**Background**

A builder of wafer transfer robots needs a hand (end effector) for its 300 mm machines. The hand carries one bare silicon wafer at a time between load lock, process chamber and cooling station. It is supplied with new robots and as a spare, about 300 a year.

**Goals**

- Touch the wafer only within 2 mm of its edge. Elsewhere its back stays at least 1 mm clear of the hand's body.
- Pick up a wafer that lies up to 1.5 mm off centre in any direction, and recover one left up to 8 mm too far back, toward the wrist.
- Hold the wafer at 0.6 m/s² of arm acceleration with a threefold margin against slipping. It must never slide off forwards.
- Droop at most 1 mm at the far end under its own weight and a wafer. The wrist can be tilted to level it.
- Weigh at most 280 g.
- Cost at most 900 euros to make.

**Constraints**

- Wafer: 300 mm diameter, 0.775 mm thick, weight 1.25 N.
- Wrist: a 6 mm f7 pin, 237 mm behind the wafer's centre. Three M4 screws stand evenly on a 45 mm circle round it, one directly behind the pin, and clamp through a disc. The recess takes a half-round end 54 mm wide, from 21.5 mm ahead of the pin backwards, and up to 3 mm thick.
- Stations: the wafer rests on three lift pins of 6 mm diameter. One stands on the line of travel, 100 mm beyond the wafer's centre; the others stand 110 mm to either side of that line. There is 12 mm of free height beneath the wafer.
- Environment: room air down to 1e-6 mbar, the hand at 20 to 100 °C. No metal may touch the wafer, and nothing may trap gas or shed particles.

---

**What the wafer and the stations ask**

The wafer weighs only 1.25 N, so strength is not the first problem. Droop is: the load hangs 237 mm ahead of the wrist pin. The other problems are touching only the edge, holding the wafer in a vacuum, and passing the lift pins.

**Holding without a grip**

Suction has no pressure difference to work with at 1e-6 mbar. A plunger that clamps the edge would allow a faster arm, but it brings a drive and rubbing parts near the wafer. At 0.6 m/s² friction is enough, so nothing on the hand moves.

The wafer rests on three ramps that fall toward its centre at 4 degrees. With an assumed friction coefficient of 0.3, and every contact taken as running downhill, it slips at (0.3 − tan 4°) × 9.81 = 2.3 m/s², or 3.8 times the arm's acceleration. At 7 degrees the same sum gives 1.7 m/s², which misses the threefold margin.

**A fork that passes the lift pins**

A plain paddle is the simplest shape, but it would run into the pin on the line of travel. The hand is therefore a Y. The inner edges of its fingers lie at 37.5 degrees to the centre line, and the crotch between them has a 37 mm radius.

A wider splay gives the wafer a broader base, but the side pins leave a lane of 2 × (110 − 3) = 214 mm. At 45 degrees the same fingers would be about 222 mm across. At 37.5 degrees they measure 192 mm and pass each side pin with about 11 mm to spare.

The contacts lie 150 mm from the wafer's centre, one on the shank and one on each fingertip. The centre is 48 mm inside the nearest side of their triangle. Three contacts also cannot rock.

**Stiffness from 2.5 mm of plate**

Aluminium is cheap to machine. With a fifth of alumina's stiffness it would droop about 2 mm, even at the 3 mm thickness that the wrist accepts. Alumina at 350 GPa is metal-free, dense and stiff.

Its thickness is bounded on both sides:
- At 2 mm the tips would droop about 1.3 mm.
- At 3 mm the plate would weigh 25,500 mm² × 3 mm × 3.86 g/cm³ = 295 g, over the limit.
- At 2.5 mm the estimate is 0.4 mm empty and 0.75 mm with a wafer, still to be measured, and the whole hand weighs about 250 g.

The weakest section runs through the two front screw holes, where 54 − 2 × 4.5 = 45 mm of width remains. The blade ahead of it weighs 2.26 N at 181 mm and the wafer 1.25 N at 226 mm, together about 690 N·mm. Divided by 45 × 2.5²/6 = 47 mm³, that is 15 MPa before the holes concentrate it. Alumina's bending strength is about 360 MPa.

**Three ridges for a round edge**

On a plain ramp 8 mm wide, the wafer's edge would clear the ramp's sides by only 4 µm, so a slight tilt would move the contact to a corner. Each ramp is therefore a shallow roof, falling 8 degrees to either side of a ridge. The ridge is rounded to 3 mm so that the edge does not bear on a sharp line. Contact pressure is estimated at 1.2 GPa, well below silicon's hardness, and is to be checked by looking for wear marks.

The wafer's lower edge sits 4 mm above the blade's underside, 1.5 mm above the plate.

The rear pad is 25 × 9 mm and its ramp runs 12.5 mm beyond the wafer's nominal edge. The tip pads are 16 × 8 mm and start 11.5 mm inside that edge. Both lengths cover a wafer lying 8 mm back.

Each tip pad ends in a lip, 2 mm outside the wafer's edge and 1 mm above its underside. A wafer sliding forward meets the lips after about 2.5 mm.

**Separate pads, and what 900 euros allows**

The ridges could be ground in one piece with the blade. That would mean grinding a further 2.5 mm off almost the whole plate, about 60 cm³ of hard ceramic, and one chipped ridge would scrap everything. Separate pads avoid both.

The pads are sapphire: hard, dense, metal-free, and close to alumina in thermal expansion. They are rough-formed from a block, then ground on base, sides and roof. The base and the roof facets are plane, the roof is open from above, and the ridge is lapped last.

At 300 a year a shaped pressing die is hard to justify. The blade starts as a plain fired plate of 400 × 200 × 4 mm, whose waste absorbs the firing scatter. Outline and seats are roughed with diamond. Both faces are then ground, and outline, holes and seats are finished from the pin hole. This asks for one even thickness, no threads and no closed hollows. Outer edges are broken by 0.2 mm.

**Seats that locate and vent**

The seats are 0.5 mm deep and leave 2 mm of plate. The rear pad lies in a pocket with 0.1 mm of play all round. Four 2 mm reliefs at the pocket's corners let air and spare adhesive out. The tip pads sit in rebates that run right across the fingers, and butt on a shoulder.

Low-outgassing epoxy holds all three pads. Glass beads in it keep the film at 0.1 mm, so the contact heights follow from ground faces.

**The wrist end**

The end is 54 mm wide and half round, as the recess requires, and the shank ahead of it is 56.5 mm wide. The pin hole is 6 mm H7, a slip fit on the f7 pin, since nothing should be pressed into ceramic. The M4 screws pass through 4.5 mm holes. Pin, screws and disc belong to the robot. The only bought material for joining is the beaded epoxy.

**Order of assembly**

1. Inspect the ground blade for cracks, wash it and bake it dry.
2. Wet the pocket and lower the rear pad in, high end toward the wrist.
3. Wet the rebates and set each tip pad against its shoulder, flush with the finger's inner edge, lip outward.
4. Press the pads onto the beads in a jig located on the pin hole, wipe off the excess and cure.
5. Measure the three contact heights, clean and bag.
6. At the robot, lay the hand on the wrist's pin, fit the disc and screws, tighten evenly, then level the hand at the wrist.

**Check against the brief**

- Edge contact only: met. The ridge is already 0.14 mm below the wafer 2 mm inside its edge.
- Back clearance of 1 mm: to be tested. From wafer to plate it is 1.5 mm by geometry when centred, but 1.5 − 6.5 × tan 4° = 1.05 mm at the fingertips with a wafer 8 mm back, so sag could use up the rest. The sag of wafer and blade must be worked out before release; if it takes more than 0.05 mm there, the pads must be made taller.
- Wafer 1.5 mm off centre: met, with 1.7 mm before it reaches the radius at the lip's foot.
- Wafer 8 mm back: met. The rear ramp ends first, at 12.5 mm.
- Threefold slip margin: 3.8 on assumed friction; to be tested.
- No sliding off forwards: the lips stand in the way; to be tested with a sharp stop.
- Droop of 1 mm: estimated at 0.75 mm; to be tested.
- Mass of 280 g: met, about 250 g.
- Wrist: met, 2.5 mm thick against 3 mm.
- Lift pins and 12 mm free height: met, 11 mm at each side pin and 5 mm overall height before droop.
- Temperature: met, as the epoxy bears 120 °C.
- No metal on the wafer: met, as it touches only sapphire.
- Trapped gas and particles: to be tested.
- Cost of 900 euros: not costed. The plain plate and separate pads serve it, but prices for the plate, grinding, pads and bonding have to be gathered and added up first.

These weak spots stay open, as the buyer has yet to be asked about them:
- There is no rear fence. Only friction stops a wafer sliding toward the wrist. If an emergency stop can exceed 2.3 m/s², the rear pad needs a fence, set beyond the 8 mm.
- The blade is brittle. A 10 N push at the tips, 349 mm ahead of the front screws, adds 74 MPa there before the holes concentrate it, so nobody may lean on it or lever it. What push handling or a collision can bring is for the buyer to say; the stress at the hole edges must then be calculated for it.
- Between wafers stacked at 10 mm pitch, the 5 mm height leaves (10 − 0.775 − 5)/2 = 2.1 mm each way before droop. The hand suits lift pins better than carriers.
- A worn pad has to be replaced at the maker's.

design.py (build123d, millimetres) builds the pieces and their assembly, and ends with product, the parts list, where each made piece names the folder of its shop programs. Its other words: joins: how the copies of a body hold; order: each copy with the way it comes from, and how far; stands: false if it is held, hung or bolted down; mounted: what a wall, door or bench holds; part_of: the larger machine; carries: the load of its use; yearly: how many are made in a year; spec: the ratings, loads, sizes and flows of such a product.

FILE: design.py
from math import cos, radians, sin, tan

from build123d import *


# Wafer (SEMI M1, 300 x 0.775). The origin lies under its centre, on the blade's underside.
WAFER_D = 300
WAFER_NEWTONS = 1.25
WAFER_Z = 4  # where its lower edge meets the three ridges
WAFER_PLAY = 2  # to each lip, so that a wafer 2 ahead or 2.5 aside still lands on the ramps

# Blade. Its tips droop 0.4 empty and 0.75 under a wafer, which is levelled out at the wrist.
THICK = 2.5
EDGE_BREAK = 0.2
SHANK_W = 56.5
NECK_X = 76  # where the shank widens into the fingers
FINGER_ANGLE = 37.5  # of a finger's inner edge, from the centre line
RIDGE_INSET = 1.2  # a tip pad's ridge runs so far inside the wafer's radius at that angle
CROTCH_R = 37
SEAT_DEPTH = 0.5  # of the pocket and the two rebates
SEAT_PLAY = 0.1  # round the rear pad in its ground pocket, filled by the epoxy
BOND = 0.1  # epoxy under each pad, kept at this thickness by glass spacer beads in it
RELIEF_D = 2

# Mounting end, to suit the robot's wrist
WRIST_X = 237
MOUNT_W = 54
SHOULDER = 21.5  # ahead of the pin hole
PIN_D = 6  # H7, a slip fit on the wrist's f7 pin, as nothing may be pressed into ceramic
SCREW_D = 4.5  # M4 clearance, ISO 273
SCREW_CIRCLE = 45
SCREWS = 3

# Pads: FROM is the low end's distance from the wafer's centre. Ramps and lips stand up to 2.5 above the plate, so
# this is a hand for the lift pins of chambers and load locks; between wafers at 10 pitch it has 1.9 free a side.
# It has no rear fence: friction holds the wafer toward the wrist, and the arm keeps under 0.75 m/s2.
REAR_FROM, REAR_LENGTH, REAR_W = 137.5, 25, 9
TIP_FROM, TIP_LENGTH, TIP_W = 138.5, 16, 8
RAMP_ANGLE = 4  # along the ridge
ROOF_ANGLE = 8  # to each side of it
RIDGE_R = 3  # lapped, so that the wafer's edge bears on no sharp arris
PAD_CORNER = 0.8
LIP_HEIGHT = 1  # above the wafer's underside
LIP_LEAD = 0.4
LIP_FOOT_R = 0.3

SEAT_Z = THICK - SEAT_DEPTH
PAD_Z = SEAT_Z + BOND
TIP_TO = TIP_FROM + TIP_LENGTH
LIP_X = WAFER_D / 2 + WAFER_PLAY - TIP_FROM
LIP_TOP = WAFER_Z + LIP_HEIGHT - PAD_Z
POCKET_X = REAR_FROM + REAR_LENGTH / 2
POCKET_LENGTH, POCKET_W = REAR_LENGTH + 2 * SEAT_PLAY, REAR_W + 2 * SEAT_PLAY
TIP_PLACES = [Rot(Z=180 + side * FINGER_ANGLE) * Pos(TIP_FROM, -side * RIDGE_INSET) for side in (-1, 1)]
FROM_LOW_END = (Align.MIN, Align.CENTER)


def on_finger(along, across):
    """A place on the far finger: along its pad's ridge from the wafer's centre, and across it."""
    a, out = radians(FINGER_ANGLE), across - RIDGE_INSET
    return -along * cos(a) + out * sin(a), along * sin(a) + out * cos(a)


def blade_outline():
    crotch = (-(TIP_W / 2 + RIDGE_INSET) / sin(radians(FINGER_ANGLE)), 0)
    side = [(WRIST_X, MOUNT_W / 2), (WRIST_X - SHOULDER, MOUNT_W / 2), (WRIST_X - SHOULDER, SHANK_W / 2),
            (NECK_X, SHANK_W / 2), on_finger(TIP_TO, TIP_W / 2), on_finger(TIP_TO, -TIP_W / 2)]
    with BuildSketch() as outline:
        Polygon(*side, crotch, *[(x, -y) for x, y in reversed(side)], align=None)
        fillet(outline.vertices().sort_by(Axis.X)[:4], PAD_CORNER)
        fillet(outline.vertices().sort_by_distance(crotch)[0], CROTCH_R)
        with Locations((WRIST_X, 0)):
            Circle(MOUNT_W / 2)
    return outline.sketch


def rebates():
    """A tip pad's seat runs right across its finger. The pad butts on its ground shoulder."""
    with BuildSketch() as seats, Locations(*TIP_PLACES):
        Rectangle(2 * TIP_LENGTH, 3 * TIP_W, align=FROM_LOW_END)
    return seats.sketch


def make_blade():
    with BuildPart() as blade:
        extrude(blade_outline(), amount=THICK)
        with Locations((WRIST_X, 0, THICK)):
            Hole(PIN_D / 2)
            with PolarLocations(SCREW_CIRCLE / 2, SCREWS):
                Hole(SCREW_D / 2)
        extrude(Pos(Z=SEAT_Z) * rebates(), amount=SEAT_DEPTH, mode=Mode.SUBTRACT)
        chamfer([edge for edge in blade.edges().filter_by(Plane.XY) if not edge.is_interior], EDGE_BREAK)
        # The rear pad's pocket; its four corner reliefs let air and spare epoxy out
        with BuildSketch(Plane.XY.offset(SEAT_Z)), Locations((POCKET_X, 0)):
            Rectangle(POCKET_LENGTH, POCKET_W)
            with GridLocations(POCKET_LENGTH, POCKET_W, 2, 2):
                Circle(RELIEF_D / 2)
        extrude(amount=SEAT_DEPTH, mode=Mode.SUBTRACT)
    return blade.part


def ridge_height(radius):
    """Height of a pad's ridge above its base, so far from the wafer's centre."""
    return WAFER_Z - PAD_Z + (radius - WAFER_D / 2) * tan(radians(RAMP_ANGLE))


def ridge_tangent(start, lean):
    """The plane that touches a pad's rounded ridge, leaning to one side by so many degrees."""
    ramp = Pos(Z=ridge_height(start)) * Rot(Y=-RAMP_ANGLE)
    return Plane(ramp * Pos(Z=-RIDGE_R) * Rot(X=lean) * Pos(Z=RIDGE_R))


def wedge(start, length, width):
    """A ramp with a roof of two facets, so that the wafer's round edge touches it at one point."""
    with BuildPart() as block:
        with BuildSketch():
            RectangleRounded(length, width, PAD_CORNER, align=FROM_LOW_END)
        extrude(amount=2 * ridge_height(start + length))
        for lean in (-ROOF_ANGLE, ROOF_ANGLE):
            split(bisect_by=ridge_tangent(start, lean), keep=Keep.BOTTOM)
        fillet(block.edges().sort_by(SortBy.LENGTH)[-1], RIDGE_R)
    return block.part


def make_rear_pad():
    return wedge(REAR_FROM, REAR_LENGTH, REAR_W)


def make_tip_pad():
    with BuildPart() as pad:
        with BuildSketch(Pos(LIP_X)) as lip:
            Rectangle(TIP_LENGTH - LIP_X, TIP_W, align=FROM_LOW_END)
            fillet(lip.vertices().group_by(Axis.X)[-1], PAD_CORNER)
        extrude(amount=LIP_TOP)
        chamfer(pad.edges().group_by(Axis.Z)[-1].sort_by(Axis.X)[0], LIP_LEAD)
        add(wedge(TIP_FROM, TIP_LENGTH, TIP_W))
        lip_face = pad.faces().filter_by(Plane.YZ).sort_by(Axis.X)[1]
        fillet(lip_face.edges().sort_by(Axis.Z).filter_by(Axis.Z, reverse=True)[:-1], LIP_FOOT_R)
    return pad.part


if __name__ == "__main__":
    tip_pad = make_tip_pad()
    assembly = Compound(children=[
        Location() * make_blade(),  # Blade-1
        Pos(REAR_FROM, 0, PAD_Z) * make_rear_pad(),  # Rear pad-1
        *[Pos(Z=PAD_Z) * place * tip_pad for place in TIP_PLACES],  # Tip pad
    ])

PADS = ["Rear pad-1", "Tip pad-1", "Tip pad-2"]
product = {
    "name": "Ceramic wafer robot end effector, 300 mm",
    "yearly": 300,
    "part_of": "wafer transfer robot",
    "pieces": {
        "Blade": {"folder": "blade", "material": "ceramic Al2O3", "finish": "#faf7da ceramic"},
        "Rear pad": {"folder": "rear_pad", "material": "crystal sapphire", "finish": "#ebdfb2 ceramic"},
        "Tip pad": {"folder": "tip_pad", "material": "crystal sapphire", "finish": "#ebdfb2 ceramic"},
    },
    # Low-outgassing epoxy, cured in a jig on the pin hole that presses each pad onto its beads and holds
    # each tip pad to its shoulder and flush with the finger's inner edge
    "joins": [[pad, "Blade-1", "glue"] for pad in PADS],
    "order": [{"put": ["Blade-1"]}, {"put": PADS, "from": [0, 0, 1], "travel": 10}],
    "stands": False,
    "mounted": ["Blade-1"],  # the wrist clamps only its mounting end, and the rest is a cantilever
    "carries": [{"on": PADS, "newtons": WAFER_NEWTONS}],
    "spec": {
        "wafer": WAFER_D,
        "mates": [["Blade-1", f"PCD {SCREW_CIRCLE}"],
                  # The wafer's seat is three ridges and two lips, wider than a pocket and with no ledge
                  ["Tip pad-1", f"wafer pocket {WAFER_D}", [0, 0, WAFER_Z], [0, 0, 1]]],
        "vacuum": ["Blade-1", *PADS],
        "mbar": 1e-6,  # a transfer chamber's
        "range_c": [20, 120],  # what the epoxy bears
        "size": [390, 192, 5],
        "grams": 250,
    },
}
